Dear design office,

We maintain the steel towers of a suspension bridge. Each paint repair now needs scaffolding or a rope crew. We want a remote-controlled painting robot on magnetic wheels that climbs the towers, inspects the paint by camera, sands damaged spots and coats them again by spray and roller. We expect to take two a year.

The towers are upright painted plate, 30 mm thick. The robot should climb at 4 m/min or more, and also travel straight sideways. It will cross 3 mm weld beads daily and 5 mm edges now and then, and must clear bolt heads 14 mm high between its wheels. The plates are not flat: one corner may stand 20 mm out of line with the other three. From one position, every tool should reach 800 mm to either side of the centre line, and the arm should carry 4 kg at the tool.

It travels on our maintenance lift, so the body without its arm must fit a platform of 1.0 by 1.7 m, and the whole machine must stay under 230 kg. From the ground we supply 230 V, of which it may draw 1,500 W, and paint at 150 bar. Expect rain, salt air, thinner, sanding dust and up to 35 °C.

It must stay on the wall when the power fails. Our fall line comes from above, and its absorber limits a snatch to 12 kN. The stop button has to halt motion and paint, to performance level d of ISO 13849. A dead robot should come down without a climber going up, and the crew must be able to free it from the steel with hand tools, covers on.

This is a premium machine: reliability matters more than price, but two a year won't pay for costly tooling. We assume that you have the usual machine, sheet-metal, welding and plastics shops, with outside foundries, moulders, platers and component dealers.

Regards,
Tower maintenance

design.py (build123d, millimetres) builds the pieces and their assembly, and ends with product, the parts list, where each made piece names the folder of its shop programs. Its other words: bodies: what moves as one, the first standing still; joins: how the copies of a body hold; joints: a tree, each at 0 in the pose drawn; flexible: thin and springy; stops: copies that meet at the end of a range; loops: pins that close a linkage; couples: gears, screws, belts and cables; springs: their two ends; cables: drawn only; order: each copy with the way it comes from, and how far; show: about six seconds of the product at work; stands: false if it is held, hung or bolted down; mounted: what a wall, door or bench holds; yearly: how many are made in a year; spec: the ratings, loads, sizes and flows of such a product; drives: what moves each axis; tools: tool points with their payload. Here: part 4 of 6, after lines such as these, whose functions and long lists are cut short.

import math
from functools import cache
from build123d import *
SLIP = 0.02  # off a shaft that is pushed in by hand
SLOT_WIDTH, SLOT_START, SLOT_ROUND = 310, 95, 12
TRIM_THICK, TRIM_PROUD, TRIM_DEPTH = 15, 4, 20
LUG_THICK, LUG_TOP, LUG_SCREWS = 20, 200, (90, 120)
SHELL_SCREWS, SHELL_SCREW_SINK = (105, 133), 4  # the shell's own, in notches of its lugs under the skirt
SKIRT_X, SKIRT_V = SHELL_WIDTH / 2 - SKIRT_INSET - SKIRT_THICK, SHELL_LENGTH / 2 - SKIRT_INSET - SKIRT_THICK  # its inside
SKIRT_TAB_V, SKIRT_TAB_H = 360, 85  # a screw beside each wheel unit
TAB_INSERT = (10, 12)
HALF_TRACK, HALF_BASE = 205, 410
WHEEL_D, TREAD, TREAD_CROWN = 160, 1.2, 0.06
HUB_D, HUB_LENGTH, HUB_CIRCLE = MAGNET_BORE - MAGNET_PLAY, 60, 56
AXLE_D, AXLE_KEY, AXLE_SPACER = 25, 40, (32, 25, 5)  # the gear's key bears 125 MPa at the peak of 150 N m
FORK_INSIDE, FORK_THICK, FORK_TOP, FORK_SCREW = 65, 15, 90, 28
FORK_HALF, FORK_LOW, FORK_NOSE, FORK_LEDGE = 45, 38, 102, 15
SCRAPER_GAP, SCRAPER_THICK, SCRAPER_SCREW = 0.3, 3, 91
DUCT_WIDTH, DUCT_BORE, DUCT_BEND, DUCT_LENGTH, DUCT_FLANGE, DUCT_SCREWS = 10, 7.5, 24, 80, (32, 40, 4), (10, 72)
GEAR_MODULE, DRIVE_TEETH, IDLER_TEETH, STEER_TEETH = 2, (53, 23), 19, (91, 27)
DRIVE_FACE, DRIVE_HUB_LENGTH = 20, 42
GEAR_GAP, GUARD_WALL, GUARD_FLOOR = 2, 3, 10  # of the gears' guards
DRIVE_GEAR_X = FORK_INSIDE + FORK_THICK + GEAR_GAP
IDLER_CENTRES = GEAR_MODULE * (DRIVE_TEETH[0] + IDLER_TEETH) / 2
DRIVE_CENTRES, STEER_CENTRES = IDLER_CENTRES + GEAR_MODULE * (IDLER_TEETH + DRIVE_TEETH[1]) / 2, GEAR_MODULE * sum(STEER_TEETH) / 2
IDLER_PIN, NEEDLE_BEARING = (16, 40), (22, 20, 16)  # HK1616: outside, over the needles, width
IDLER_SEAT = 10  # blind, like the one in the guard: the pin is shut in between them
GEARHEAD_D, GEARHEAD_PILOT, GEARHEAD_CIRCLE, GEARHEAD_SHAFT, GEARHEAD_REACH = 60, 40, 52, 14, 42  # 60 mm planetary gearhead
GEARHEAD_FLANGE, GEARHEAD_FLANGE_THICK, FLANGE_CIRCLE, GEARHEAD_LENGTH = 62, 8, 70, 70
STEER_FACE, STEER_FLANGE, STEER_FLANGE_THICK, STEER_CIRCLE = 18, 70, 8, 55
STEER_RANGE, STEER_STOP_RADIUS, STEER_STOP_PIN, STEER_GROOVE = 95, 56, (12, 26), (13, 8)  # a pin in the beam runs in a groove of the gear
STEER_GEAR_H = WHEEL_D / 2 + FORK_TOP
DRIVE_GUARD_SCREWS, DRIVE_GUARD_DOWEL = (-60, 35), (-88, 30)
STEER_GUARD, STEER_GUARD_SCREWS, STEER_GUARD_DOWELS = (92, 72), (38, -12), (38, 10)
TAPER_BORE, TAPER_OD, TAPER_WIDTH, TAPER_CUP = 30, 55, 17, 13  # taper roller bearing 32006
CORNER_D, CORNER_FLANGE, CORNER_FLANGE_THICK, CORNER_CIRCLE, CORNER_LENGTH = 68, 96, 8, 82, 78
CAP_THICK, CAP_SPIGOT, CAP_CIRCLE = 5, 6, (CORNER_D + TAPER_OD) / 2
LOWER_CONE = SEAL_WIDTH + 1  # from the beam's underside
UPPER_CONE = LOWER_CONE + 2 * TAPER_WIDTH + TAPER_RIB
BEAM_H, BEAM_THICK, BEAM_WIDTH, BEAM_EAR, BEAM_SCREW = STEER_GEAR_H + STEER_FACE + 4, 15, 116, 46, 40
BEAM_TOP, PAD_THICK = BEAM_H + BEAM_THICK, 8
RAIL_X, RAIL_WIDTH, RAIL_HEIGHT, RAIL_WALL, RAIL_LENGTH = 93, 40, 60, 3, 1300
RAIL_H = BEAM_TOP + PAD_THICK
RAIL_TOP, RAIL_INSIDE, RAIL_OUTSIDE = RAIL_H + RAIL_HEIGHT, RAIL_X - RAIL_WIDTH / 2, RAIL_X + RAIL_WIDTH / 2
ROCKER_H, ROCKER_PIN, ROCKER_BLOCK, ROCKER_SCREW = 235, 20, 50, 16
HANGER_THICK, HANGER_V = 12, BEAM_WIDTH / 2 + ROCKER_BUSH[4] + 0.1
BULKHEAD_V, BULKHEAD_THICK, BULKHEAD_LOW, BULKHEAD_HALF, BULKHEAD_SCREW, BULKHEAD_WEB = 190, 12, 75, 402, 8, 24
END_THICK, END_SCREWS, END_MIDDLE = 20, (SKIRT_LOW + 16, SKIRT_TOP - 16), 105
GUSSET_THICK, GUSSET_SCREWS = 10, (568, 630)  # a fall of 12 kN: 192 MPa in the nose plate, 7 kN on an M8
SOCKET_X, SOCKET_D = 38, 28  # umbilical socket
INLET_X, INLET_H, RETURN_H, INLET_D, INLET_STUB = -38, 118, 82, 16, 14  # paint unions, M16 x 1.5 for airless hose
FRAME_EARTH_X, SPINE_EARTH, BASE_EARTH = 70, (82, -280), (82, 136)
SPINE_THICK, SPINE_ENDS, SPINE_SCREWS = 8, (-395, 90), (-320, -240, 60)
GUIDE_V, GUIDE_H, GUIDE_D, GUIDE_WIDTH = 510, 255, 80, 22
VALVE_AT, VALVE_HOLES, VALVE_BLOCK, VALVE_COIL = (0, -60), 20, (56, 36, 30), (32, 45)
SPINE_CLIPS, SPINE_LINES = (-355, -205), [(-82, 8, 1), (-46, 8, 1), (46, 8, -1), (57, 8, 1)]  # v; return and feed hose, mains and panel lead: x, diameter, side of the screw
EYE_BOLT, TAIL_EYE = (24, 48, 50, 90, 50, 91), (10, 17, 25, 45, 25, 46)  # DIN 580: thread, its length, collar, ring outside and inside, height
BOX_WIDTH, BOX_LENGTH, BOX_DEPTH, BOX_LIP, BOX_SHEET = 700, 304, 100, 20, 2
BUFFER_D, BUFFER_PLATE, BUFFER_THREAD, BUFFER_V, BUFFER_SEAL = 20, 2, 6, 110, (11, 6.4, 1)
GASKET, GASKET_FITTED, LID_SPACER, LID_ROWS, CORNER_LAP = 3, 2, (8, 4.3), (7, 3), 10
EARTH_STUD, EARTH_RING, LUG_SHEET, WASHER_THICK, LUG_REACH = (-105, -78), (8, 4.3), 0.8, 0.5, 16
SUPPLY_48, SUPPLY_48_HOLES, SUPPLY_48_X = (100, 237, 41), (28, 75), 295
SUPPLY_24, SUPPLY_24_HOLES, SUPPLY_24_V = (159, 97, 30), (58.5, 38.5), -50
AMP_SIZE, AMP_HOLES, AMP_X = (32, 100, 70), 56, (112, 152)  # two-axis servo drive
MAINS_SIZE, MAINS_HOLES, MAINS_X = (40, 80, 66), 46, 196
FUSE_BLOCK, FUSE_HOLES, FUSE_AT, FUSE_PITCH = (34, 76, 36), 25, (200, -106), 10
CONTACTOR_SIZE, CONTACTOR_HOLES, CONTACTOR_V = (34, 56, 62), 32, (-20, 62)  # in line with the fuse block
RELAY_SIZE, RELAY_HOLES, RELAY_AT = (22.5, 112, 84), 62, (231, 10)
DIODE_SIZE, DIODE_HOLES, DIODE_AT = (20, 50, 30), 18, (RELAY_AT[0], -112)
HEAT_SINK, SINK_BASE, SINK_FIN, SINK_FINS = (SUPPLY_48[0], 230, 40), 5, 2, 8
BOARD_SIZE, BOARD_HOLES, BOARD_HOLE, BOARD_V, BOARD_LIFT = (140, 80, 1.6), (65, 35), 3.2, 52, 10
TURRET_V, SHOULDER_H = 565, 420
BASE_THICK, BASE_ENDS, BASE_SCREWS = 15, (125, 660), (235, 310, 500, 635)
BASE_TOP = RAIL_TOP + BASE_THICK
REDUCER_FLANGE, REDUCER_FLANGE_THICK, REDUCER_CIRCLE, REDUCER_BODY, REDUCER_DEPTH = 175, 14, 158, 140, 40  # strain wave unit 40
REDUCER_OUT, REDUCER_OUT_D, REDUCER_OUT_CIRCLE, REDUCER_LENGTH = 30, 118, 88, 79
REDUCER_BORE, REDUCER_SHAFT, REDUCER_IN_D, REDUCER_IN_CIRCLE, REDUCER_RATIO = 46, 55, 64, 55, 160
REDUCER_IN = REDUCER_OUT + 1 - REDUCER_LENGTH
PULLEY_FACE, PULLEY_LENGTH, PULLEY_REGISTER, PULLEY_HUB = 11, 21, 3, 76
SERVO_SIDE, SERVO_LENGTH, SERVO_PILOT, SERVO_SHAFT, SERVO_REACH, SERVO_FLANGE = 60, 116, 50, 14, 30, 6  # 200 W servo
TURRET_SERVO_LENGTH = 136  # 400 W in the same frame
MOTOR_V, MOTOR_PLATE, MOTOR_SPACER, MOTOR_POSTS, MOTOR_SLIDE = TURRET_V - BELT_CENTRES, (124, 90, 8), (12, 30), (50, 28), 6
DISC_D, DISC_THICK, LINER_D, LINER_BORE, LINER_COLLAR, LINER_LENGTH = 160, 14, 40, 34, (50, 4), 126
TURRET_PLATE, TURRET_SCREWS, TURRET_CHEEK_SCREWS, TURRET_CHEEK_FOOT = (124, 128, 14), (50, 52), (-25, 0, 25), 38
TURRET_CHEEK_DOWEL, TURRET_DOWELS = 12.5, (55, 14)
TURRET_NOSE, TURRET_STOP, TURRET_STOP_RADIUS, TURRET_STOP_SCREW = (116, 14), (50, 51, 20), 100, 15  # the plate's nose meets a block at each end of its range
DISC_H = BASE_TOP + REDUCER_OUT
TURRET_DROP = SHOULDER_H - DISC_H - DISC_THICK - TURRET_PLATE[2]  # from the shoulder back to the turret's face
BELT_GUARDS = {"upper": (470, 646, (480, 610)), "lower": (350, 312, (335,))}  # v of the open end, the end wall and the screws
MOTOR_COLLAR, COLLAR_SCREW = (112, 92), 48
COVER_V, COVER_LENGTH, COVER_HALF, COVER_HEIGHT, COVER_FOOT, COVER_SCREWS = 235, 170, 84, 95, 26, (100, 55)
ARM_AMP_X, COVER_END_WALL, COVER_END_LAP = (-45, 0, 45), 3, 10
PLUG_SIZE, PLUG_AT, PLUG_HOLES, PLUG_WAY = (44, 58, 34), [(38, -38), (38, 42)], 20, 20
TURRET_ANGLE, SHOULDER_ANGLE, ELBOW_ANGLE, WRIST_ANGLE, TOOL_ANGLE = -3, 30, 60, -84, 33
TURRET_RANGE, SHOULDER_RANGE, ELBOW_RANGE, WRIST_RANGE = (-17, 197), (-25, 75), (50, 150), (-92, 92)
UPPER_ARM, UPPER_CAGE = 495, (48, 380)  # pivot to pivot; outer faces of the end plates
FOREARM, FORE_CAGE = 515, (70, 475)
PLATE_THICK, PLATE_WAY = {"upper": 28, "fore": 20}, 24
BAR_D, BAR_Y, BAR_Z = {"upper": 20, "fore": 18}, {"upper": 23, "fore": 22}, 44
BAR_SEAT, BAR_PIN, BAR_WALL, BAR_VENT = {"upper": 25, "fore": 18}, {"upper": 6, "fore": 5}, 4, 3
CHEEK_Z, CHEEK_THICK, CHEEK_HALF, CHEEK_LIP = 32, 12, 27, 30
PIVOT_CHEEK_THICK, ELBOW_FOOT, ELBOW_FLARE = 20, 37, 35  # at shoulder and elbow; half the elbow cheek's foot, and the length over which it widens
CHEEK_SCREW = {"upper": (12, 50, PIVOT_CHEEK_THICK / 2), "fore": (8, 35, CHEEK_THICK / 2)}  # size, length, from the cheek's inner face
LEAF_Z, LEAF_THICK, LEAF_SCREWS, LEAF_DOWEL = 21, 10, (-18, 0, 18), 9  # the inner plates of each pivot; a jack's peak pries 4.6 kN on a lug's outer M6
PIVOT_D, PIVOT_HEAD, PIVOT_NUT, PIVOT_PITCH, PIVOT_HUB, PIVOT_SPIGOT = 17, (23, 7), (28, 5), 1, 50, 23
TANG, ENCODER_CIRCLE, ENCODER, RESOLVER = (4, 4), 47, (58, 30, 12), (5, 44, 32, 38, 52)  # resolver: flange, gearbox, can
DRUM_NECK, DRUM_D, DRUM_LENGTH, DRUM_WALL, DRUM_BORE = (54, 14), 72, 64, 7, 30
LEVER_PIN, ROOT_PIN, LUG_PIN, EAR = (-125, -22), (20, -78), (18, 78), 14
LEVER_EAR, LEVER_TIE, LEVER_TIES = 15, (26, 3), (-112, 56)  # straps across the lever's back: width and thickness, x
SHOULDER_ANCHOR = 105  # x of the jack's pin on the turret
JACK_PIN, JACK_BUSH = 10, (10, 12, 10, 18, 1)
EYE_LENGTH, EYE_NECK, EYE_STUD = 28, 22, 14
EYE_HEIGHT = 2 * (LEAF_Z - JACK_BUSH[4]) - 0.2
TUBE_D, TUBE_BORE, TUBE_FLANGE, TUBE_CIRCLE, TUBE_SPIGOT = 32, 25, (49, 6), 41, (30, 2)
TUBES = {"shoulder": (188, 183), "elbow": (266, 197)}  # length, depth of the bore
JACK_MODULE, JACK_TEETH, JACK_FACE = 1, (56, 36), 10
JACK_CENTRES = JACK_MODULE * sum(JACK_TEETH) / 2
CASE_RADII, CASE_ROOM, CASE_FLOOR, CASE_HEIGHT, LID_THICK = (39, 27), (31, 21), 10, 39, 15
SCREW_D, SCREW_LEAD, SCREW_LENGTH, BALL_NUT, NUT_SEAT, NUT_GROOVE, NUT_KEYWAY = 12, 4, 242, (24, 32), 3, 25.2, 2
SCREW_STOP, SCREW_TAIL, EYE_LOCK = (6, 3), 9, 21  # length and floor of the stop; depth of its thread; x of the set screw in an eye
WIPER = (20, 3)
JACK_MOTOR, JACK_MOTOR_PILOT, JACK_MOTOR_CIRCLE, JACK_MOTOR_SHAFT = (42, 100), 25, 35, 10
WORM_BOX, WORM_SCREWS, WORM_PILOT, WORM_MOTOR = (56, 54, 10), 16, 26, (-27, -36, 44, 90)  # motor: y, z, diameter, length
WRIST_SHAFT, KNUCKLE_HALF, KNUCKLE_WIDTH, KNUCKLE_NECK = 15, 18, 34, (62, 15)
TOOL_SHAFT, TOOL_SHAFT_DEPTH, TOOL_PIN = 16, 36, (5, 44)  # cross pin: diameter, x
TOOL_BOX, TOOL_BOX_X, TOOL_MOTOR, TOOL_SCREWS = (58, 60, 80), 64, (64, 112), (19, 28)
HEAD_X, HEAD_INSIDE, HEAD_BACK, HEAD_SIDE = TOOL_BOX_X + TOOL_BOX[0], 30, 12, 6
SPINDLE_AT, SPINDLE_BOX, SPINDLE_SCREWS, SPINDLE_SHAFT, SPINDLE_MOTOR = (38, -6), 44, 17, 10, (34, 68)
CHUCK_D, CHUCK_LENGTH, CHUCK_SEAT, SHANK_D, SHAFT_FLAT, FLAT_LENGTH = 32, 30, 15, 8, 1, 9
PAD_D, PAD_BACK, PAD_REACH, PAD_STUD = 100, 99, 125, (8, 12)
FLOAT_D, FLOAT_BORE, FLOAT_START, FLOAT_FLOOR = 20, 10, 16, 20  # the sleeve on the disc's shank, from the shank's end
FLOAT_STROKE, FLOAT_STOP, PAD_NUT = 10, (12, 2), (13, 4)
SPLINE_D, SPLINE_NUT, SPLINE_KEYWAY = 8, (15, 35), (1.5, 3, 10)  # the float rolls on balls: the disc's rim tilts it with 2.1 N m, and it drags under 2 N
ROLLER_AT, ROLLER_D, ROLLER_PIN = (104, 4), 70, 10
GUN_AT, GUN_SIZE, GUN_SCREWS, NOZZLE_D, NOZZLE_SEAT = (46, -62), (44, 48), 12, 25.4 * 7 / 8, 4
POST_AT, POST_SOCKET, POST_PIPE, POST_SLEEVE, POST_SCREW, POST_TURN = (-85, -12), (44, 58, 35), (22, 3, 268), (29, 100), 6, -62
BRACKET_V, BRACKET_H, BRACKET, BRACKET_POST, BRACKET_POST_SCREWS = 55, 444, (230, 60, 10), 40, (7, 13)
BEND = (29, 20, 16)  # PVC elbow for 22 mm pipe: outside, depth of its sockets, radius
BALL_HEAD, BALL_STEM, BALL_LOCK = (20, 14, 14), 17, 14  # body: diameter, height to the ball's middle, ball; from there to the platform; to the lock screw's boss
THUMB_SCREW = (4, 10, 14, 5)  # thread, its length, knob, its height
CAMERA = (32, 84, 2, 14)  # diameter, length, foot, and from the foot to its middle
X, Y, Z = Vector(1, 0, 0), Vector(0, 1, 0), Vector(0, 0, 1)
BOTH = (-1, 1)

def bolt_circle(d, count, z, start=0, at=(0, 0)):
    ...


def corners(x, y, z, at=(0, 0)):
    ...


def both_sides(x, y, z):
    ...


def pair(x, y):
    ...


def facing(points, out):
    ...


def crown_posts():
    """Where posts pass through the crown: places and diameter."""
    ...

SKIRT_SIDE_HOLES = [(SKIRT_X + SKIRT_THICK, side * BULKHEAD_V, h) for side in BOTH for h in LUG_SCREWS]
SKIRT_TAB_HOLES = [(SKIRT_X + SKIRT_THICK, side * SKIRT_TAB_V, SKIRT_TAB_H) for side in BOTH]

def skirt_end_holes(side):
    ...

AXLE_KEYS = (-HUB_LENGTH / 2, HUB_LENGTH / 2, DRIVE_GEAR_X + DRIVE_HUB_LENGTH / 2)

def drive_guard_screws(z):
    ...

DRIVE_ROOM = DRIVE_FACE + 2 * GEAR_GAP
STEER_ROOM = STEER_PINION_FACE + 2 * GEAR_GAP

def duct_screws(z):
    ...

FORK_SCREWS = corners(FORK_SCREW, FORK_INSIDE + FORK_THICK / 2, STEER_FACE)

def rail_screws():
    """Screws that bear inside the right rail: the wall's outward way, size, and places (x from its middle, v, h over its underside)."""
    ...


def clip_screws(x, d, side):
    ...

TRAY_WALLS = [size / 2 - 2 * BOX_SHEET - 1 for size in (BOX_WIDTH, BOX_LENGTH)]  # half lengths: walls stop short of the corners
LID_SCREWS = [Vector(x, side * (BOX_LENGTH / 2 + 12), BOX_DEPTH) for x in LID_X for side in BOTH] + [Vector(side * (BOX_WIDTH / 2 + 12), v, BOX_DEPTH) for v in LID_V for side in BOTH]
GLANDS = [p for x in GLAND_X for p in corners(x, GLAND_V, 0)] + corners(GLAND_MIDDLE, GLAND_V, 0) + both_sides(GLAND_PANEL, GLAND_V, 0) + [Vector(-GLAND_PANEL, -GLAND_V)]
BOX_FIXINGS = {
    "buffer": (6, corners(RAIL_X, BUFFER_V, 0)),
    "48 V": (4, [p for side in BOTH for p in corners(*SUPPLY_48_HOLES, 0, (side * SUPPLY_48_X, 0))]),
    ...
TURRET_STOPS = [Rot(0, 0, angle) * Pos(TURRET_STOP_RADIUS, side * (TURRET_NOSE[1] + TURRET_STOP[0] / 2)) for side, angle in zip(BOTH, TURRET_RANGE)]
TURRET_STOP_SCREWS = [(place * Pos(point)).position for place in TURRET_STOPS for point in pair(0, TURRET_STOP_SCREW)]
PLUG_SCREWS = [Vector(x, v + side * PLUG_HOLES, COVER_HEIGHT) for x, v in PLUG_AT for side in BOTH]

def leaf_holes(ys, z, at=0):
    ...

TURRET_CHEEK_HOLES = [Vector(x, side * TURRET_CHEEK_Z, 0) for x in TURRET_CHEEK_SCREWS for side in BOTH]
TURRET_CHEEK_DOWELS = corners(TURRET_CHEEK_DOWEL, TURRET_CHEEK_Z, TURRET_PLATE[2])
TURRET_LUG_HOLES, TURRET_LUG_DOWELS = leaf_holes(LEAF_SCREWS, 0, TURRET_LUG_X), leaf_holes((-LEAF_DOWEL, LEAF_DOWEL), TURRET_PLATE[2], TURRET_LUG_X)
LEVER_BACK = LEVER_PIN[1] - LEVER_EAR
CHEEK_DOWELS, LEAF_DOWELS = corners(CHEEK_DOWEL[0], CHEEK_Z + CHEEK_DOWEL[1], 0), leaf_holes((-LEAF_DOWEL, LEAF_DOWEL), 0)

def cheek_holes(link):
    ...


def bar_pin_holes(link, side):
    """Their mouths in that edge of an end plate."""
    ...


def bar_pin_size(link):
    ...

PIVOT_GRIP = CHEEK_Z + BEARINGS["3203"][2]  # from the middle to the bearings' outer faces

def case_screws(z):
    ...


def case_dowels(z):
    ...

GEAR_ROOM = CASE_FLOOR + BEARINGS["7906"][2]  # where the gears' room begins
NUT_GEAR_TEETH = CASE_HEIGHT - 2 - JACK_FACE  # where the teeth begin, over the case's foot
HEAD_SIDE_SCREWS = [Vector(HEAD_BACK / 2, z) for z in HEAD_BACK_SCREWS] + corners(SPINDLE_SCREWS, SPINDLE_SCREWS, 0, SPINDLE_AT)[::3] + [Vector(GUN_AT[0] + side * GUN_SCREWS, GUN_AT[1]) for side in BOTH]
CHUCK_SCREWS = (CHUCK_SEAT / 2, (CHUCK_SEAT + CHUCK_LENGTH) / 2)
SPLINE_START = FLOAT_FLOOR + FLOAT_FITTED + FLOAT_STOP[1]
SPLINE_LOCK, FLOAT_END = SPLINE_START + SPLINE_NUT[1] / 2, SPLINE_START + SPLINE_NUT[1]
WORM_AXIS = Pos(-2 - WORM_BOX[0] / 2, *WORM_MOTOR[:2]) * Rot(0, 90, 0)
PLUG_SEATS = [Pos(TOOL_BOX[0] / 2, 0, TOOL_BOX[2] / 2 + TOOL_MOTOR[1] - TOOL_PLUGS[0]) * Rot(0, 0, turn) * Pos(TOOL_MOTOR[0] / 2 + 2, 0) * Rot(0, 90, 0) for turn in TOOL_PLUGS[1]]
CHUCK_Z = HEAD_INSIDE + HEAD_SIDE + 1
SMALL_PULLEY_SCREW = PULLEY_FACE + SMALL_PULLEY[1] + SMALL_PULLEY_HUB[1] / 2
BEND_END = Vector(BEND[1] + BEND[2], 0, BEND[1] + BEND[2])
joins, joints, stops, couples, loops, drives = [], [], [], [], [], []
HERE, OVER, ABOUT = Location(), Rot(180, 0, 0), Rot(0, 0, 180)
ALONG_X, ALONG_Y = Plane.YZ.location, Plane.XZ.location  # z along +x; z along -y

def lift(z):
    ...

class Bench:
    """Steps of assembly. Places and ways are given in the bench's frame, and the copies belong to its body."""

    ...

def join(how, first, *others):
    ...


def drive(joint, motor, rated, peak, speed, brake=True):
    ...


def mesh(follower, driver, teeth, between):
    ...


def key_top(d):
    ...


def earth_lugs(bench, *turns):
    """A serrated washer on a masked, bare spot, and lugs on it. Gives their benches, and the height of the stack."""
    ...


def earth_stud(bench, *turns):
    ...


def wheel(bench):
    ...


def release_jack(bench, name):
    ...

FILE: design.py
def wheel_unit(corner, name):
    """Axle, fork, drive and steering gear of one corner, whose frame stands on the wall."""
    steering, wheels, idler_body, pinion_body = (f"{name} {what}" for what in ("steering", "wheels", "idler", "drive pinion"))
    axle = corner.aside(lift(WHEEL_D / 2) * ALONG_X, wheels)
    fork = axle.at(HERE, steering)
    axle.put("Axle")
    axle.step([axle.copy(f"Key {AXLE_D}", lift(z)) for z in AXLE_KEYS[:2]], X, 12)
    for side in BOTH:
        axle.fit(f"{name} wheel {side:+}", wheel(axle.aside(lift(side * HUB_LENGTH / 2))), Z * side, 140)
    axle.put(f"Circlip {AXLE_D}", Rot(0, 180, 0) * lift(HUB_LENGTH), -Z, 60)
    axle.put("Axle spacer", lift(HUB_LENGTH), Z, 80)

    idle = fork.aside(Rot(0, 180, 0) * lift(FORK_INSIDE))
    idle.put("Idle fork plate")
    idle.bearing("6004", wheels)
    release_jack(idle.at(lift(FORK_THICK)), f"{name} release")
    fork.fit(f"{name} idle side", idle, -Z, 30)

    driven = fork.aside(lift(FORK_INSIDE))
    plate = driven.put("Drive fork plate")
    driven.bearing("6005", wheels)
    driven.bearing("6805", pinion_body, Pos(-DRIVE_CENTRES, 0, FORK_THICK - GEAR_GAP) * OVER)
    join("press", plate, driven.put("Idler pin", Pos(-IDLER_CENTRES, 0, FORK_THICK - IDLER_SEAT), Z, 25))
    driven.dowels(plate, 6, [(*DRIVE_GUARD_DOWEL, FORK_THICK)], Z)
    fork.fit(f"{name} drive side", driven, Z, 70)
    motor = fork.at(Pos(-DRIVE_CENTRES, 0, FORK_INSIDE))
    gearmotor = motor.unit("Drive gearmotor", pinion_body, way=-Z, travel=230)
    motor.screws(5, 16, bolt_circle(GEARHEAD_CIRCLE, 4, FORK_THICK - 6, 45), Z)
    small = fork.at(HERE, pinion_body).put("Drive pinion", Pos(-DRIVE_CENTRES, 0, DRIVE_GEAR_X), Z, 45)
    idler = fork.aside(Pos(-IDLER_CENTRES, 0, DRIVE_GEAR_X), idler_body)
    middle, centred = idler.put("Idler gear"), lift((DRIVE_FACE - NEEDLE_BEARING[2]) / 2)
    join("press", middle, idler.step([idler.copy("Needle bearing cup", centred), idler.copy("Needle bearing needles", centred, steering)], Z, 30)[0])
    fork.fit(idler_body, idler, Z, 40)
    axle.put("Axle spacer", lift(DRIVE_GEAR_X - AXLE_SPACER[2]), Z, 60)
    axle.put(f"Key {AXLE_D}", lift(AXLE_KEYS[2]), X, 12)
    large = axle.put("Wheel gear", lift(DRIVE_GEAR_X), Z, 55)
    axle.put(f"Circlip {AXLE_D}", lift(DRIVE_GEAR_X + DRIVE_HUB_LENGTH), Z, 10)
    guard = fork.aside(lift(FORK_INSIDE + FORK_THICK))
    join("press", guard.put("Drive guard"), guard.put("Shaft seal", lift(DRIVE_ROOM + GUARD_FLOOR) * OVER, Z, 15))
    guard.bearing("6805", pinion_body, Pos(-DRIVE_CENTRES, 0, DRIVE_ROOM))
    fork.fit(f"{name} drive guard", guard, Z, 55)
    fork.screws(6, 40, drive_guard_screws(FORK_INSIDE + FORK_THICK + DRIVE_ROOM + GUARD_FLOOR - 6.5), Z)

    top = Bench(corner.frame, steering, axle.steps)
    ledge = WHEEL_D / 2 + FORK_LEDGE
    top.put("Scraper", lift(ledge), Y, 40)
    top.screws(5, 12, [(side * (FORK_INSIDE + FORK_THICK / 2), SCRAPER_SCREW, ledge + SCRAPER_THICK) for side in BOTH], Z)
    column = top.aside(lift(STEER_GEAR_H) * Rot(0, 0, -90))
    gear = column.put("Steering gear")
    column.put("Steering shaft", HERE, -Z, 105)
    column.screws(6, 16, bolt_circle(STEER_CIRCLE, 6, 0, 30), -Z)
    column.put("Cable duct", HERE, -Z, 20)
    column.screws(4, 12, duct_screws(-DUCT_FLANGE[2]), -Z)
    top.fit(f"{name} column", column, Z, 40)
    top.at(lift(STEER_GEAR_H - 9) * Rot(0, 0, -90)).screws(8, 25, FORK_SCREWS, Z)

    corner.joint(steering, corner.body, (-STEER_RANGE, STEER_RANGE))
    axle.joint(wheels, steering)
    idler.joint(idler_body, steering)
    motor.joint(pinion_body, steering)
    mesh(idler_body, wheels, (DRIVE_TEETH[0], IDLER_TEETH), [middle, large])
    mesh(pinion_body, idler_body, (IDLER_TEETH, DRIVE_TEETH[1]), [small, middle])
    drive(wheels, gearmotor, 95, 150, 60)  # climbing takes 40, a weld of 3 mm 75, and an edge of 6 mm, the most that it is meant for, 110
    return axle, gear


def steered_corner(corner, name, beam):
    steering, pinion_body = f"{name} steering", f"{name} steering pinion"
    tube = corner.aside(lift(BEAM_H))
    housing = tube.put("Corner tube")
    for place, way in ((lift(LOWER_CONE + TAPER_WIDTH) * OVER, -Z), (lift(UPPER_CONE - TAPER_WIDTH), Z)):
        cup, _ = tube.step([tube.copy("Taper bearing cup", place), tube.copy("Taper bearing cone", place, steering)], way, 40)
        join("press", housing, cup)
    join("press", housing, tube.put("Shaft seal", HERE, -Z, 15))
    corner.fit(f"{name} corner tube", tube, Z, 30)
    corner.screws(6, 20, bolt_circle(CORNER_CIRCLE, 4, BEAM_TOP + CORNER_FLANGE_THICK, 45), Z)

    stop = corner.put("Steering stop pin", Pos(0, -STEER_STOP_RADIUS, BEAM_TOP - STEER_STOP_PIN[1]), Z, 35)
    join("press", beam, stop)
    under = corner.at(Pos(0, -STEER_CENTRES, BEAM_H) * Rot(0, 180, 0))
    under.bearing("6805", pinion_body, lift(-GEAR_GAP) * OVER, into=beam)
    small = under.at(HERE, pinion_body).put("Steering pinion", lift(GEAR_GAP) * Rot(0, 0, -90), Z, 20)
    guard = under.aside()
    guard.dowels(guard.put("Steering guard"), 4, both_sides(*STEER_GUARD_DOWELS, 0), -Z)
    guard.bearing("6805", pinion_body, lift(STEER_ROOM))
    under.fit(f"{name} steering guard", guard, Z, 45)
    under.screws(6, 45, both_sides(*STEER_GUARD_SCREWS, STEER_ROOM + GUARD_FLOOR), Z)
    unit, gear = wheel_unit(corner, name)
    corner.fit(f"{name} wheel unit", unit, -Z, 90)
    corner.at(lift(BEAM_H + UPPER_CONE), steering).put("Lock nut KM6", HERE, Z, 25)
    cap = corner.aside(lift(BEAM_H + CORNER_LENGTH))
    join("press", cap.put("Corner cap"), cap.put("Cap seal", lift(CAP_THICK) * OVER, Z, 15))
    cap.put("Cap O-ring", lift(-CAP_SPIGOT / 2), -Z, 10)
    corner.fit(f"{name} corner cap", cap, Z, 20)
    corner.screws(3, 12, bolt_circle(CAP_CIRCLE, 3, BEAM_H + CORNER_LENGTH + CAP_THICK), Z)

    seat_frame = Pos(0, -STEER_CENTRES, BEAM_TOP)
    gearmotor = corner.unit("Steering gearmotor", pinion_body, seat_frame * Rot(0, 180, 0), travel=50, shaft=Rot(0, 0, -90))
    corner.at(seat_frame).screws(5, 20, bolt_circle(FLANGE_CIRCLE, 4, GEARHEAD_FLANGE_THICK, 45), Z)
    corner.at(seat_frame).joint(pinion_body, corner.body)
    mesh(pinion_body, steering, STEER_TEETH, [small, gear])
    stops.extend({"joint": steering, "at": side * STEER_RANGE, "between": [gear, stop]} for side in BOTH)
    drive(steering, gearmotor, 120, 200, 15)


# ---- Frame
WALL = lift(SKIRT_V + TAIL_EYE[-1]) * ALONG_Y
carriage = Bench(WALL, "carriage", [])


def rail_fixings(what, length, keep=lambda point: True):
    """The screws that go from inside both rails into one piece."""
    out, size, points = rail_screws()[what]
    for side in BOTH:
        inside = [Vector(RAIL_X, 0, RAIL_H) + point - out * RAIL_WALL for point in points]
        spots = [spot for spot in (Vector(side * p.X, p.Y, p.Z) for p in inside) if keep(spot)]
        carriage.screws(size, length, spots, -Vector(side * out.X, 0, out.Z), travel=RAIL_HEIGHT + length)


upper_beam = carriage.put("Cross beam", Pos(0, HALF_BASE, BEAM_H))
carriage.step([carriage.copy("Beam pad", Pos(side * RAIL_X, HALF_BASE, BEAM_TOP)) for side in BOTH], Z, 20)
rails = carriage.step([carriage.copy(name, Pos(side * RAIL_X, 0, RAIL_H)) for side, name in zip(BOTH, ("Left rail", "Right rail"))], Z, 20)
rail_fixings("beam", 25)
carriage.step([carriage.copy("Bulkhead", Pos(0, side * BULKHEAD_V + BULKHEAD_THICK / 2) * ALONG_Y) for side in BOTH], -Z, 30)
rail_fixings("bulkhead", 16)

pivot = carriage.at(Pos(0, -HALF_BASE, ROCKER_H) * ALONG_Y)
pivot.step([pivot.copy("Rocker hanger", turn * lift(HANGER_V)) for turn in (HERE, Rot(0, 180, 0))], Y, 70)
rail_fixings("hanger", 16)
rocker = carriage.aside(ABOUT * Pos(0, HALF_BASE), "rocker")
block = rocker.put("Rocker block", lift(BEAM_TOP))
for side in BOTH:
    join("press", block, rocker.put("Rocker bush", facing([(0, side * BEAM_WIDTH / 2, ROCKER_H)], Y * side)[0], Y * side, 30))
lower_beam = rocker.put("Cross beam", lift(BEAM_H), -Z, 20)
rocker.screws(8, 30, corners(ROCKER_SCREW, BEAM_SCREW, BEAM_H), -Z)
carriage.fit("rocker beam", rocker, -Z, 70)
pivot.pin("Rocker pin", ROCKER_PIN, HANGER_V + HANGER_THICK)
ROCK = math.degrees(math.atan2(ROCKER_H - BEAM_TOP, RAIL_OUTSIDE) - math.asin((ROCKER_H - RAIL_H) / math.hypot(RAIL_OUTSIDE, ROCKER_H - BEAM_TOP)))
pivot.joint("rocker", "carriage", (-ROCK, ROCK), holds_by="load")
stops.extend({"joint": "rocker", "at": side * ROCK, "between": [lower_beam, rail]} for side, rail in zip(BOTH, rails))

for side in BOTH:
    carriage.step([carriage.copy("Gusset", turn * Pos(side * way * (RAIL_OUTSIDE + GUSSET_THICK / 2) - GUSSET_THICK / 2, 0) * ALONG_X) for turn, way in ((HERE, 1), (ABOUT, -1))], X * side, 30)
    carriage.put("Cable guide", facing([(side * RAIL_OUTSIDE, GUIDE_V, GUIDE_H)], X * side)[0], X * side, 30)
rail_fixings("gusset", 16)
rail_fixings("guide", 20)
nose, tail = (carriage.at(turn * Pos(0, END_THICK - SKIRT_V) * ALONG_Y) for turn in (ABOUT, HERE))
for end, name in ((nose, "Nose plate"), (tail, "Tail plate")):
    end.put(name, HERE, Z, 30)
    for side in BOTH:
        end.screws(8, 25, [(side * (RAIL_OUTSIDE + GUSSET_THICK), h, END_THICK / 2) for h in END_SCREWS], X * side)
FITTINGS = [(nose, 0, END_MIDDLE, "Eye bolt", "Nut M24"), (tail, SOCKET_X, END_MIDDLE, "Umbilical socket", "Socket nut"), *[(tail, INLET_X, h, "Paint inlet", "Inlet nut") for h in (INLET_H, RETURN_H)]]
for end, x, h, name, nut in FITTINGS:
    end.put(name, Pos(x, h, END_THICK), Z, 50)
    end.put(nut, Pos(x, h) * OVER, -Z, 30)
tail.put("Tail eye bolt", Pos(0, END_MIDDLE, END_THICK) * Rot(0, 0, 90), Z, 25)
frame_lugs, stack = earth_lugs(tail.at(Pos(FRAME_EARTH_X, END_MIDDLE) * OVER), 90, -90)
tail.screws(4, 10, [(FRAME_EARTH_X, END_MIDDLE, -stack)], -Z)

spine = carriage.aside(lift(RAIL_TOP))
spine.put("Spine plate")
for x, d, side in SPINE_LINES:
    spine.step([spine.copy(f"Cable clip {d}", Pos(point) * Rot(0, 0, -90 * side)) for point in clip_screws(x, d, side)], Z, 15)
spine.screws(4, 8, [point + Z * 2 for line in SPINE_LINES for point in clip_screws(*line)], Z, "Button")
spine.put("Bracket post", Pos(0, BRACKET_V, SPINE_THICK))
spine.screws(4, 16, corners(*BRACKET_POST_SCREWS, 0, (0, BRACKET_V)), -Z)
stays = crown_posts()[1][0]
spine.step([spine.copy("Short stay" if k < 4 else "Long stay", Pos(point) * lift(SPINE_THICK)) for k, point in enumerate(stays)])
spine.screws(5, 20, stays, -Z)
spine.put("Paint valve", Pos(*VALVE_AT, SPINE_THICK))
spine.screws(5, 16, [point + VALVE_AT for point in pair(VALVE_HOLES, 0)], -Z)
spine_lugs, stack = earth_lugs(spine.at(Pos(*SPINE_EARTH, SPINE_THICK)), -90, 90)
spine.screws(4, 8, [(*SPINE_EARTH, SPINE_THICK + stack)], Z)
BOX_SEAT = RAIL_H - BUFFER_D
for point in corners(RAIL_X, BUFFER_V, BOX_SEAT):
    carriage.step([carriage.copy(name, Pos(point) * place) for name, place in (("Buffer plate", HERE), ("Buffer rubber", HERE), ("Buffer plate", lift(BUFFER_D) * OVER))], -Z, 20)
rail_fixings("buffer", 8)
carriage.fit("spine", spine, Z, 30)
rail_fixings("spine", 10)

# ---- Arm base
base = carriage.aside(lift(BASE_TOP))
base.put("Base plate", lift(-BASE_THICK))
reducer = base.at(Pos(0, TURRET_V))
TURNED = Rot(0, 0, TURRET_ANGLE)
housing, output, wave_generator = reducer.step(
    [reducer.copy("Reducer housing"), reducer.copy("Reducer output", TURNED, "turret"), reducer.copy("Reducer input", HERE, "reducer input")], Z, 60)
reducer.screws(6, 25, bolt_circle(REDUCER_CIRCLE, 12, REDUCER_FLANGE_THICK), Z)
BELT_LOW = REDUCER_IN - PULLEY_LENGTH
large_pulley = reducer.at(lift(BELT_LOW), "reducer input").put("Reducer pulley", HERE, -Z, 20)
reducer.at(lift(BELT_LOW), "reducer input").screws(4, 25, bolt_circle(REDUCER_IN_CIRCLE, 6, 0), -Z)
MOTOR_SEAT = -BASE_THICK - MOTOR_SPACER[1]
servo = base.aside(Pos(0, MOTOR_V, MOTOR_SEAT))
turret_motor = servo.unit("Turret servo", "turret rotor", OVER)
small_pulley = servo.at(lift(BELT_LOW - MOTOR_SEAT), "turret rotor").put("Motor pulley", HERE, -Z, 35)
servo.at(lift(BELT_LOW - MOTOR_SEAT), "turret rotor").screws(4, 5, [(key_top(SERVO_SHAFT) + 5, 0, SMALL_PULLEY_SCREW)], X, "Set", 12)
servo.put("Motor plate", lift(-MOTOR_PLATE[2]), -Z, 40)
servo.screws(4, 12, bolt_circle(FLANGE_CIRCLE, 4, SERVO_FLANGE, 45), Z)
servo.step([servo.copy("Motor spacer", Pos(point)) for point in corners(*MOTOR_POSTS, 0)])
base.fit("turret drive", servo, -Z, TURRET_SERVO_LENGTH)
base.screws(5, 50, corners(*MOTOR_POSTS, MOTOR_SEAT - MOTOR_PLATE[2], (0, MOTOR_V)), -Z)
base.put("Motor collar", Pos(0, MOTOR_V), Z, TURRET_SERVO_LENGTH)
base.screws(4, 10, [(side * COLLAR_SCREW, MOTOR_V, BOX_SHEET) for side in BOTH], Z)
belt = reducer.copy("Belt", lift(BELT_LOW + PULLEY_FACE / 2))
base.steps.append({"put": [belt], "in_place": "wound"})  # it is slipped over the pulleys with the motor slid forward
base.step([base.copy("Servo drive", Pos(x, COVER_V)) for x in ARM_AMP_X])
base.screws(4, 20, [point + (x, COVER_V, -BASE_THICK) for x in ARM_AMP_X for point in pair(0, AMP_HOLES)], -Z)
turret_stops = reducer.step([reducer.copy("Turret stop", place * ALONG_X) for place in TURRET_STOPS])
reducer.screws(8, 65, [point + Z * TURRET_STOP[1] for point in TURRET_STOP_SCREWS], Z)
(base_lug,), stack = earth_lugs(base.at(Pos(*BASE_EARTH)), -90)
base.screws(4, 10, [(*BASE_EARTH, stack)], Z)
carriage.fit("arm base", base, Z, 100)
rail_fixings("base", 16)
for end, (start, wall, screws) in BELT_GUARDS.items():
    carriage.put(f"{end.capitalize()} belt guard", Pos(0, start, RAIL_H) * Rot(0, 0, math.copysign(90, wall - start)), -Z, 70)
    carriage.screws(3, 5, [(side * RAIL_X, v, RAIL_H - BOX_SHEET) for v in screws for side in BOTH], -Z)
reducer.joint("turret", "carriage", [limit - TURRET_ANGLE for limit in TURRET_RANGE])
reducer.joint("reducer input", "carriage")
servo.joint("turret rotor", "carriage")
couples.append({"follows": "reducer input", "drive": "turret", "ratio": -REDUCER_RATIO, "between": [wave_generator, output], "unit": True})
couples.append({"follows": "turret rotor", "drive": "reducer input", "between": [small_pulley, large_pulley], "belt": belt})
drive("turret", turret_motor, 200, 600, 20)

# ---- Control box
box = carriage.aside(lift(BOX_SEAT) * Rot(0, 180, 0))
tray = box.put("Control box")
join("press", tray, *box.step([box.copy("Clinch nut M4", Pos(point) * lift(-BOX_SHEET) * OVER) for point in LID_SCREWS], -Z, 10))
join("glue", tray, *box.step([box.copy("Box corner", Pos(point) * Rot(0, 0, turn)) for point, turn in zip(corners(*TRAY_WALLS, 0), (180, 90, -90, 0))], Z, BOX_DEPTH + 5))
box.step([box.copy("Cable gland", Pos(point) * OVER) for point in GLANDS], -Z, 15)
box.step([box.copy("Gland nut", Pos(point) * lift(BOX_SHEET)) for point in GLANDS], Z, BOX_DEPTH)
floor = box.at(lift(BOX_SHEET))
box.step([floor.copy("Power supply 48 V", Pos(side * SUPPLY_48_X, 0)) for side in BOTH], Z, BOX_DEPTH)
box.step([box.copy("Heat sink", Pos(side * SUPPLY_48_X, 0) * OVER) for side in BOTH], -Z, 20)
box.screws(4, 10, [point - Z * SINK_BASE for point in BOX_FIXINGS["48 V"][1]], -Z, travel=HEAT_SINK[2] + 10)
for fixing, length, copies in (  # the screws go into the supplies no deeper than their maker allows
    ("24 V", 4, [floor.copy("Power supply 24 V", Pos(0, SUPPLY_24_V))]),
    ("drives", 8, [floor.copy("Servo drive", Pos(side * x, 0)) for x in AMP_X for side in BOTH]),
    ("mains", 8, [floor.copy("Mains terminal", Pos(-MAINS_X, 0))]),
    ("contactors", 8, [floor.copy("Contactor", Pos(FUSE_AT[0], v)) for v in CONTACTOR_V]),
    ("relay", 8, [floor.copy("Safety relay", Pos(*RELAY_AT))]),
    ("diode", 8, [floor.copy("Rescue diode", Pos(*DIODE_AT))]),
    ("fuses", 8, [floor.copy("Fuse block", Pos(*FUSE_AT))]),
    ("board", 6, [floor.copy("Standoff", Pos(point)) for point in BOX_FIXINGS["board"][1]]),
):
    box.step(copies, Z, BOX_DEPTH)
    box.screws(BOX_FIXINGS[fixing][0], length, BOX_FIXINGS[fixing][1], -Z)
box_lugs = earth_stud(floor.at(Pos(*EARTH_STUD)), -45, -100)
floor.put("Controller board", Pos(0, BOARD_V, BOARD_LIFT), Z, BOX_DEPTH)
floor.screws(3, 6, [point + Z * (BOARD_LIFT + BOARD_SIZE[2]) for point in BOX_FIXINGS["board"][1]], Z)
carriage.fit("control box", box, -Z, 150)
hung = Bench(box.frame, "carriage", carriage.steps)
hung.step([hung.copy("Sealing washer", Pos(point)) for point in corners(RAIL_X, BUFFER_V, BOX_SHEET)], Z, BOX_DEPTH)
hung.screws(6, 8, corners(RAIL_X, BUFFER_V, BOX_SHEET + BUFFER_SEAL[2]), Z, "Button")  # 1 short of the floor of the buffers' threads
box_lid = hung.aside(lift(BOX_DEPTH + GASKET_FITTED))
join("glue", box_lid.put("Box lid"), box_lid.put("Lid gasket", HERE, -Z, 10))
box_lid.step([box_lid.copy("Lid spacer", Pos(point.X, point.Y, -GASKET_FITTED)) for point in LID_SCREWS], -Z, 10)
lid_lugs = earth_stud(box_lid.at(Pos(*EARTH_STUD) * OVER), 100)
hung.fit("box lid", box_lid, Z, 30)
hung.screws(4, 8, [point + Z * (GASKET_FITTED + BOX_SHEET) for point in LID_SCREWS], Z, "Button")

CORNERS = {
    "upper left": carriage.at(Pos(-HALF_TRACK, HALF_BASE)),
    "upper right": carriage.at(Pos(HALF_TRACK, HALF_BASE)),
    "lower left": carriage.at(ABOUT * Pos(HALF_TRACK, HALF_BASE), "rocker"),
    "lower right": carriage.at(ABOUT * Pos(-HALF_TRACK, HALF_BASE), "rocker"),
}
for name, corner in CORNERS.items():
    steered_corner(corner, name, upper_beam if "upper" in name else lower_beam)

# ---- Shell and skirt
hood = carriage.aside()
shell = hood.put("Shell")
for turn in (HERE, ABOUT):
    lugs = hood.step([hood.copy("Shell lug", turn * Pos(0, side * BULKHEAD_V + LUG_THICK / 2) * ALONG_Y) for side in BOTH], -Z, 80)
    join("glue", shell, *lugs)
    flank = hood.at(turn)
    for side, lug in zip(BOTH, lugs):
        join("glue", lug, *flank.step([flank.copy("Lug sleeve", Pos(BULKHEAD_HALF, side * BULKHEAD_V, h) * ALONG_X) for h in SHELL_SCREWS], -X, 15))
        tab = flank.put("Skirt tab", Pos(0, side * SKIRT_TAB_V + LUG_THICK / 2) * ALONG_Y, -Z, 80)
        join("glue", tab, shell, flank.put("Threaded insert M6", Pos(SKIRT_X - TAB_INSERT[1], side * SKIRT_TAB_V, SKIRT_TAB_H) * ALONG_X, X, 15))
for side in BOTH:
    join("glue", shell, hood.put("Slot trim", Pos(side * (SLOT_WIDTH - TRIM_THICK) / 2 - TRIM_THICK / 2, 0) * ALONG_X, -X * side, 30))
carriage.fit("shell", hood, Z, 420)
for turn in (HERE, ABOUT):
    flank = carriage.at(turn)
    flank.screws(6, 20, [(SKIRT_X - SHELL_SCREW_SINK, side * BULKHEAD_V, h) for side in BOTH for h in SHELL_SCREWS], X, "Button")
    flank.put("Skirt", HERE, X, 380)
    flank.screws(6, 30, SKIRT_SIDE_HOLES, X, "Button")
    flank.screws(6, 12, SKIRT_TAB_HOLES, X, "Button")
    for side in BOTH:
        flank.screws(6, 12, skirt_end_holes(side), Y * side, "Button")

# ---- Arm
turret = carriage.at(Pos(0, TURRET_V, DISC_H) * TURNED, "turret")
shoulder = turret.at(lift(SHOULDER_H - DISC_H) * Rot(-90, 0, 0))
upper_arm = shoulder.aside(Rot(0, 0, SHOULDER_ANGLE - 90), "shoulder")
forearm = upper_arm.aside(Pos(UPPER_ARM, 0) * Rot(0, 0, 180 - ELBOW_ANGLE), "elbow")
knuckle = forearm.at(Pos(FOREARM, 0) * Rot(0, 0, WRIST_ANGLE), "wrist")
head = knuckle.aside(Rot(TOOL_ANGLE, 0, 0), "tool turn")
LEAVES = (lift(LEAF_Z), lift(-LEAF_Z - LEAF_THICK))
TANG_TIP = PIVOT_GRIP + PIVOT_HEAD[1] - TANG[1] + 0.5 - CHEEK_Z - PIVOT_CHEEK_THICK  # of an encoder's shaft in the pin's slot, over the cheek's outer face


def cheeks(bench, piece, bearing, body, way, sides=BOTH):
    """Both outer plates of a pivot at the bench's origin, with a bearing in those on the given sides."""
    for side in BOTH:
        plate = bench.aside((HERE if side > 0 else OVER) * lift(CHEEK_Z))
        plate.put(piece)
        if side in sides:
            plate.bearing(bearing, body)
        bench.fit(f"{piece.lower()} {side:+}", plate, way, 30)


def pin_bars(bench, link, plate, bars):
    """Bonds the bars into the end plate that lies at the bench, and pins them before the epoxy sets."""
    join("glue", plate, *bars)
    name = "Dowel {}x{}".format(*bar_pin_size(link))
    for side, row in zip(BOTH, (bars[:2], bars[2:])):
        pins = bench.step([bench.copy(name, place) for place in facing(bar_pin_holes(link, side), -X * side)], X * side, 35)
        for bar, pin in zip(row, pins):
            join("press", bar, pin)


def far_plate(bench, piece, ends, dowels):
    """The end plate that takes the next pivot's cheeks."""
    far = bench.at(Pos(ends[1], 0) * ALONG_X * Rot(0, 180, 0))
    far.dowels(far.put(piece), 4, dowels, -Z)
    return far


def cage(bench, far, link, ends, bar, plate, leaves, screw):
    """Four bars on the far end plate; then the hub, its two leaves and the near end plate close the cage."""
    bars = far.step([far.copy(bar, Pos(point)) for point in corners(BAR_Y[link], BAR_Z, PLATE_THICK[link] - BAR_SEAT[link])], Z, 35)
    pin_bars(far, link, bench.steps[0]["put"][0], bars)
    root = bench.aside()
    hub = root.put("Pivot hub")
    for place, way in zip(LEAVES, (Z, -Z)):
        join("press", hub, root.put(leaves, place, way, 20))
    near = Pos(ends[0], 0) * ALONG_X
    near_plate = root.at(near).put(plate, HERE, Z, 20)
    root.at(near).screws(6, screw, leaf_holes(LEAF_SCREWS, PLATE_THICK[link]), Z)
    bench.fit(f"{bench.body} root", root, -X, 35)
    pin_bars(bench.at(near), link, near_plate, bars[2:] + bars[:2])


def pivot_pin(bench):
    """The pin comes in from +z; its nut clamps the inner rings and the hub."""
    bench.put("Pivot pin", HERE, Z, 2 * PIVOT_GRIP + 15)
    bench.put("Lock nut KM3", lift(-PIVOT_GRIP) * OVER, -Z, 15)


def shoulder_jack_pins(angle):
    return Vector(SHOULDER_ANCHOR, TURRET_DROP - LUG_PIN[0]), (Vector(UPPER_CAGE[1], 0) + LUG_PIN).rotate(Axis.Z, angle - 90)


def elbow_jack_pins(angle):  # seen from the forearm
    return Vector(LEVER_PIN), (Vector(ROOT_PIN) - (UPPER_ARM, 0)).rotate(Axis.Z, angle - 180)


def jack_eye(bench, name, place, way):
    eye = bench.aside(place)
    body = eye.put("Jack eye")
    for turn, side in ((HERE, 1), (OVER, -1)):
        join("press", body, eye.put("Jack bush", turn * lift(EYE_HEIGHT / 2), Z * side, 15))
    bench.fit(name, eye, way, 25)
    bench.at(place).screws(5, 10, [(EYE_LOCK, 0, 5 + 10)], Z, "Set", 18)

def jack(bench, joint, pins, angle, limits, other, motor_side, sidestep):
    """A screw jack from a pin of the bench's body to one of the other link. Gives its gear case and its motor."""
    name = f"{joint} jack"
    screw_body, nut_body, pinion_body = f"{name} screw", f"{name} nut", f"{name} pinion"
    span = lambda at: pins(at)[1] - pins(at)[0]
    start, length = pins(angle)[0], span(angle).length
    line = Pos(start) * Rot(0, 0, math.degrees(math.atan2(span(angle).Y, span(angle).X)))
    foot = EYE_LENGTH + TUBES[joint][0]
    case = bench.aside(line * Pos(foot, 0) * ALONG_X * Rot(0, 0, motor_side), name)
    box = case.put("Jack case")
    case.bearing("7906", nut_body, lift(CASE_FLOOR), Z)
    motor = case.at(Pos(JACK_CENTRES, 0))
    half_tooth = Rot(0, 0, 180 / JACK_TEETH[1])
    gearmotor = motor.unit("Jack gearmotor", pinion_body, way=-Z, shaft=half_tooth)
    motor.screws(3, 20, bolt_circle(JACK_MOTOR_CIRCLE, 4, GEAR_ROOM - 5, 45), Z, travel=CASE_HEIGHT + 10)
    small = motor.at(half_tooth, pinion_body).put("Jack pinion", lift(NUT_GEAR_TEETH - 1), Z, 20)
    join("glue", gearmotor[1], small)
    join("press", box, *case.step([case.copy("Dowel 4x14", Pos(point)) for point in case_dowels(CASE_HEIGHT - 6)], Z, 12))

    rotor = case.aside(HERE, nut_body)
    large = rotor.put("Nut gear")
    nut, screw = rotor.step([rotor.copy("Ball nut", lift(CASE_FLOOR + NUT_SEAT)), rotor.copy("Ball screw", lift(length - EYE_LENGTH - foot), screw_body)], Z, SCREW_LENGTH)
    rotor.put("Bore circlip", lift(CASE_FLOOR + NUT_SEAT + BALL_NUT[1]), Z, SCREW_LENGTH)
    rotor.screws(4, 8, [(BALL_NUT[0] / 2 - NUT_KEYWAY + 8, 0, (GEAR_ROOM + NUT_GEAR_TEETH) / 2)], X, "Set", 12)
    case.fit(f"{name} rotor", rotor, Z, SCREW_LENGTH)
    lid = case.aside(lift(CASE_HEIGHT))
    join("press", lid.put("Jack lid"), lid.put("Screw wiper", lift(LID_THICK - WIPER[1]), Z, 10))
    lid.bearing("7906", nut_body)  # face to face with the one in the case: each takes the thrust one way
    case.fit(f"{name} lid", lid, Z, SCREW_LENGTH)
    case.screws(4, 25, case_screws(CASE_HEIGHT + LID_THICK), Z)
    screw_tail = case.at(lift(length - EYE_LENGTH - foot - SCREW_LENGTH), screw_body)
    screw_tail.put("Screw stop", HERE, -Z, 30)
    screw_tail.screws(5, 10, [(0, 0, -SCREW_STOP[1])], -Z, "Button")
    case.put(f"{joint.capitalize()} jack tube", lift(-TUBES[joint][0]), -Z, SCREW_LENGTH)
    case.screws(4, 14, bolt_circle(TUBE_CIRCLE, 4, -TUBE_FLANGE[1], 45), -Z)
    ends = Bench(bench.frame * line, name, case.steps)
    jack_eye(ends, f"{name} tube eye", HERE, -X)
    jack_eye(ends.at(HERE, screw_body), f"{name} screw eye", Pos(length, 0) * ABOUT, X)

    fitted = bench.at(line)
    fitted.fit(name, case)
    fitted.steps[-1] = {"put": [f"@{name}"], "path": [fitted.way(move) for move in (*sidestep, Z * 200)]}
    fitted.pin("Jack pin", JACK_PIN, LEAF_Z + LEAF_THICK)
    fitted.at(Pos(length, 0), other).pin("Jack pin", JACK_PIN, LEAF_Z + LEAF_THICK)
    sweep = [limits[0] + (limits[1] - limits[0]) * k / 50 for k in range(51)]
    swings, strokes = [-span(angle).get_signed_angle(span(at)) for at in sweep], [span(at).length - length for at in sweep]
    ends.joint(name, bench.body, (min(swings), max(swings)))
    case.joint(screw_body, name, (min(strokes), max(strokes)), "slide")
    case.joint(nut_body, name)
    motor.joint(pinion_body, name)
    loops.append({"between": [screw_body, other], "at": ends.point(length, 0, 0), "axis": ends.way(Z)})
    couples.append({"follows": nut_body, "drive": screw_body, "ratio": -360 / SCREW_LEAD, "between": [nut, screw], "unit": True})
    mesh(pinion_body, nut_body, JACK_TEETH, [small, large])
    return case, gearmotor


def camera_on(bench, seat_frame, stem, lens):
    """A ball head screwed to the seat, and its camera; stem and lens are ways in the bench's frame. Gives the camera's back."""
    out = Plane(seat_frame).z_dir
    stem, lens = Vector(stem).normalized(), Vector(lens)
    seat_frame = Plane(seat_frame.position, x_dir=out.cross(stem), z_dir=out).location  # the notch faces the stem
    ball = Plane((seat_frame * lift(BALL_HEAD[1])).position, x_dir=lens - stem * lens.dot(stem), z_dir=stem).location
    bench.step([bench.copy("Ball head", seat_frame), bench.copy("Ball head stem", ball)], out, 20)
    bench.at(seat_frame).put("Thumb screw", facing([(0, (BALL_HEAD[2] - SLIP) / 2 + THUMB_SCREW[1], BALL_HEAD[1])], Y)[0], Y, 12)
    bench.put("Camera", ball * lift(BALL_STEM), stem, 15)
    return bench.at(ball * Pos(CAMERA[3] - CAMERA[1] / 2, 0, BALL_STEM + CAMERA[2] + CAMERA[0] / 2))


turret.dowels(turret.put("Turret disc", HERE, Z, 30), 6, [point + Z * DISC_THICK for point in pair(*TURRET_DOWELS)], Z)
turret.screws(6, 16, bolt_circle(REDUCER_OUT_CIRCLE, 12, DISC_THICK - 6.5), Z)
turret.put("Cable liner", lift(DISC_THICK), Z, LINER_LENGTH + 10)
yoke = turret.aside(lift(DISC_THICK))
turret_plate = yoke.put("Turret plate")
yoke.dowels(turret_plate, 6, TURRET_CHEEK_DOWELS, Z)
yoke.dowels(turret_plate, 4, TURRET_LUG_DOWELS, Z)
stops.extend({"joint": "turret", "at": limit - TURRET_ANGLE, "between": [turret_plate, block]} for limit, block in zip(TURRET_RANGE, turret_stops))
upright = Bench(shoulder.frame * Rot(0, 0, -90), "turret", yoke.steps)
cheeks(upright, "Turret cheek", "3203", "shoulder", X)
yoke.screws(6, 20, [point + Z * 6.5 for point in TURRET_CHEEK_HOLES], -Z)
upright.step([upright.copy("Jack lug", Pos(-TURRET_DROP, SHOULDER_ANCHOR - LUG_PIN[1]) * place) for place in LEAVES], X, 20)
yoke.screws(6, 20, [point + Z * 6.5 for point in TURRET_LUG_HOLES], -Z)
turret.fit("yoke", yoke, Z, 30)
turret.screws(6, 25, corners(*TURRET_SCREWS, DISC_THICK + TURRET_PLATE[2]), Z)

far = far_plate(upper_arm, "Upper link plate", UPPER_CAGE, CHEEK_DOWELS + LEAF_DOWELS)
cheeks(upper_arm.at(Pos(UPPER_ARM, 0)), "Elbow cheek", "3203", "elbow", X)
far.screws(*CHEEK_SCREW["upper"][:2], cheek_holes("upper"), Z)
upper_arm.step([upper_arm.copy("Jack lug", Pos(UPPER_CAGE[1], 0) * place) for place in LEAVES], X, 150)
far.screws(6, 40, leaf_holes(LEAF_SCREWS, PLATE_THICK["upper"]), Z)
cage(upper_arm, far, "upper", UPPER_CAGE, "Upper arm bar", "Upper link plate", "Root plate", 40)

far = far_plate(forearm, "Link plate", FORE_CAGE, CHEEK_DOWELS)
wrist = forearm.at(Pos(FOREARM, 0))
cheeks(wrist, "Wrist cheek", "6002", "wrist", X, sides=[1])
far.screws(*CHEEK_SCREW["fore"][:2], cheek_holes("fore"), Z)
cage(forearm, far, "fore", FORE_CAGE, "Forearm bar", "Link plate", "Lever plate", 35)
for x in LEVER_TIES:
    strap = forearm.at(Pos(x, LEVER_BACK) * ALONG_Y)
    strap.put("Lever tie", HERE, Z, 20)
    strap.screws(4, 10, leaf_holes([0], LEVER_TIE[1]), Z, "Button")
knuckle.put("Knuckle", HERE, X, 70)
worm = wrist.at(lift(-CHEEK_Z - CHEEK_THICK))
wrist_motor = worm.step([worm.copy("Wrist gearbox"), worm.copy("Wrist gearbox shaft", Rot(0, 0, WRIST_ANGLE + 180), "wrist"), worm.copy("Wrist motor", WORM_AXIS)], -Z, 100)[:2]
join("press", wrist_motor[1], "Bearing 6002 inner ring-1")
worm.screws(4, 20, corners(WORM_SCREWS, WORM_SCREWS, -WORM_BOX[2]), -Z, travel=WORM_BOX[1] + 20)
knuckle.screws(6, 8, [(-key_top(WRIST_SHAFT) - 8, 0, 0)], -X, "Set", 14)

tool_motor = head.unit("Tool gearmotor", "wrist", Pos(TOOL_BOX_X, 0), shaft=Rot(-TOOL_ANGLE, 0, 0) * Rot(0, -90, 0))
head.steps[0]["put"] = tool_motor + [head.copy("Tool gearmotor plug", Pos(TOOL_BOX_X, 0) * place) for place in PLUG_SEATS]
back = head.at(Pos(HEAD_X, 0) * ALONG_X)
back.put("Head back", HERE, Z, 20)
back.screws(5, 14, corners(*TOOL_SCREWS, HEAD_BACK - 6), Z)
sides = head.at(Pos(HEAD_X, 0) * ALONG_Y)  # x along the head, y up, z toward the near side
sides.put("Head side", lift(-HEAD_INSIDE - HEAD_SIDE), -Z, 20)
spindle = sides.at(Pos(*SPINDLE_AT), "spindle")
spindle_motor = sides.unit("Spindle gearmotor", "spindle", Pos(*SPINDLE_AT), Z, 80)
sides.put("Spray gun", Pos(*GUN_AT), Z, 70)
sides.put("Head side", lift(HEAD_INSIDE), Z, 40)
for side in BOTH:
    sides.screws(4, 14, [point + Z * side * (HEAD_INSIDE + HEAD_SIDE) for point in HEAD_SIDE_SCREWS], Z * side, "Button")
roller = sides.at(Pos(*ROLLER_AT))
roller.at(HERE, "roller").put("Paint roller", HERE, X, 70)
roller.pin("Roller pin", ROLLER_PIN, HEAD_INSIDE + HEAD_SIDE)
sides.put("Nozzle guard", Pos(GUN_AT[0], GUN_AT[1] - GUN_SIZE[1] / 2 - NOZZLE_SEAT) * ALONG_Y, -Y, 20)
for turn in (HERE, OVER):
    chuck = spindle.at(turn * lift(CHUCK_Z))
    chuck.put("Chuck", HERE, Z, 25)
    chuck.screws(5, 10, [(SPINDLE_SHAFT / 2 - SHAFT_FLAT + 10, 0, CHUCK_SCREWS[0])], X, "Set", 16)
quill = chuck.aside(lift(CHUCK_SEAT))
plunger = quill.at(HERE, "float")
sleeve, spring = quill.put("Float sleeve"), quill.put("Float spring", lift(FLOAT_FLOOR))
spline = plunger.aside()
spline_nut, _ = spline.step([spline.copy("Spline nut", lift(SPLINE_START), "spindle"), spline.copy("Spline shaft")])
float_stop = spline.put("Float stop", lift(SPLINE_START - FLOAT_STOP[1]), -Z, 10)
spline.screws(3, 8, [(0, 0, SPLINE_START - FLOAT_STOP[1])], -Z)
quill.fit("ball spline", spline, Z, 50)
join("glue", sleeve, spline_nut)
quill.screws(3, 4, [(SPLINE_NUT[0] / 2 - SPLINE_KEYWAY[0] + 4, 0, SPLINE_LOCK)], X, "Set")
plunger.put("Thin nut M8", lift(PAD_BACK - PAD_NUT[1]), Z, 25)
plunger.put("Sanding disc", HERE, Z, 25)
chuck.fit("sanding quill", quill, Z, 25)
chuck.screws(5, 10, [((SHANK_D - SLIP) / 2 - SHAFT_FLAT + 10, 0, CHUCK_SCREWS[1])], X, "Set", 16)
knuckle.fit("head", head, X, 50)
join("press", "Knuckle-1", knuckle.put("Dowel 5x32", Pos(TOOL_PIN[1], 16) * ALONG_Y, Y, 40))

upper_arm.fit("forearm", forearm, X, 160)
elbow = Bench(forearm.frame, "elbow", upper_arm.steps)
pivot_pin(elbow)
encoder = upper_arm.at(Pos(UPPER_ARM, 0, CHEEK_Z + PIVOT_CHEEK_THICK))
encoder.unit("Elbow encoder", "elbow", travel=20, shaft=Rot(0, 0, 180 - ELBOW_ANGLE) * lift(TANG_TIP))
encoder.screws(3, 20, bolt_circle(ENCODER_CIRCLE, 3, ENCODER[2]), Z, travel=45)
elbow_jack, elbow_motor = jack(elbow, "elbow", elbow_jack_pins, ELBOW_ANGLE, ELBOW_RANGE, "shoulder", 0, [Y * 36])

post = elbow.at(Pos(*POST_AT, -LEAF_Z - LEAF_THICK) * OVER)
socket = post.put("Post socket", HERE, Z, 20)
post.screws(4, 20, [(side * POST_SCREW, 0, 12) for side in BOTH], Z, travel=POST_SOCKET[1] + 15)
PIPE_START = POST_SOCKET[1] - POST_SOCKET[2]
tube = post.put("Post pipe", lift(PIPE_START), Z, 45)
bend_frame = lift(PIPE_START + POST_PIPE[2] - BEND[1] + 2) * Rot(0, 0, -POST_TURN)
join("glue", tube, socket, post.put("Post sleeve", lift(POST_SOCKET[1]), Z, POST_PIPE[2]), post.put("Pipe bend", bend_frame, Z, 25))
post_camera = camera_on(post.at(bend_frame), Pos(BEND_END) * ALONG_X, (0.3, -1, -0.45), (1, 0.3, 0))

shoulder.fit("arm", upper_arm, -Y, 120)
lower_side = shoulder.at(Rot(0, 0, SHOULDER_ANGLE - 90) * OVER, "shoulder")
pivot_pin(lower_side)
drum = shoulder.at(Rot(0, 0, -90) * OVER * lift(CHEEK_Z + PIVOT_CHEEK_THICK))
drum.put("Encoder drum", HERE, Z, 20)
drum.screws(3, 25, bolt_circle(ENCODER_CIRCLE, 3, DRUM_NECK[1] + 5), Z, travel=DRUM_LENGTH + 15)
RESOLVER_TOP = DRUM_LENGTH + RESOLVER[0] + RESOLVER[2]
drum.step([drum.copy("Resolver gearbox", lift(DRUM_LENGTH)), drum.copy("Resolver", lift(RESOLVER_TOP) * OVER),
           drum.copy("Resolver shaft", Rot(0, 0, -SHOULDER_ANGLE) * lift(TANG_TIP), "shoulder")], Z, DRUM_LENGTH + 5)
drum.screws(3, 12, bolt_circle(DRUM_D - DRUM_WALL, 3, DRUM_LENGTH + RESOLVER[0], 60), Z, travel=100)
shoulder_jack, shoulder_motor = jack(shoulder, "shoulder", shoulder_jack_pins, SHOULDER_ANGLE, SHOULDER_RANGE, "shoulder", 90, [Vector(10, 39.5), X * -40])

shoulder.joint("shoulder", "turret", [limit - SHOULDER_ANGLE for limit in SHOULDER_RANGE])
elbow.at(OVER).joint("elbow", "shoulder", [limit - ELBOW_ANGLE for limit in ELBOW_RANGE])
wrist.joint("wrist", "elbow", [limit - WRIST_ANGLE for limit in WRIST_RANGE])
knuckle.at(ALONG_X).joint("tool turn", "wrist", (-180 - TOOL_ANGLE, 180 - TOOL_ANGLE))
spindle.joint("spindle", "tool turn")
plunger.joint("float", "spindle", (-FLOAT_STROKE, 0), "slide")
stops.extend({"joint": "float", "at": at, "between": [float_stop, other]} for at, other in ((-FLOAT_STROKE, sleeve), (0, spline_nut)))
roller.joint("roller", "tool turn")
drive("shoulder", shoulder_motor, 200, 400, 15)  # a jack gives 2770 N and 32 mm/s, on a lever of 73 to 127
drive("elbow", elbow_motor, 100, 200, 14)
drive("wrist", wrist_motor, 20, 35, 45)
drive("tool turn", tool_motor, 10, 25, 45)
drive("spindle", spindle_motor, 1, 2.4, 9000, brake=False)  # the disc takes 0.57 N m at the float's 34 N

cover = carriage.aside(Pos(0, COVER_V, BASE_TOP + GASKET_FITTED))
hat = cover.put("Drive cover")
cover.step([cover.copy("Plug housing", Pos(*point, COVER_HEIGHT)) for point in PLUG_AT])
cover.screws(4, 8, [point - Z * BOX_SHEET for point in PLUG_SCREWS], -Z, "Button")
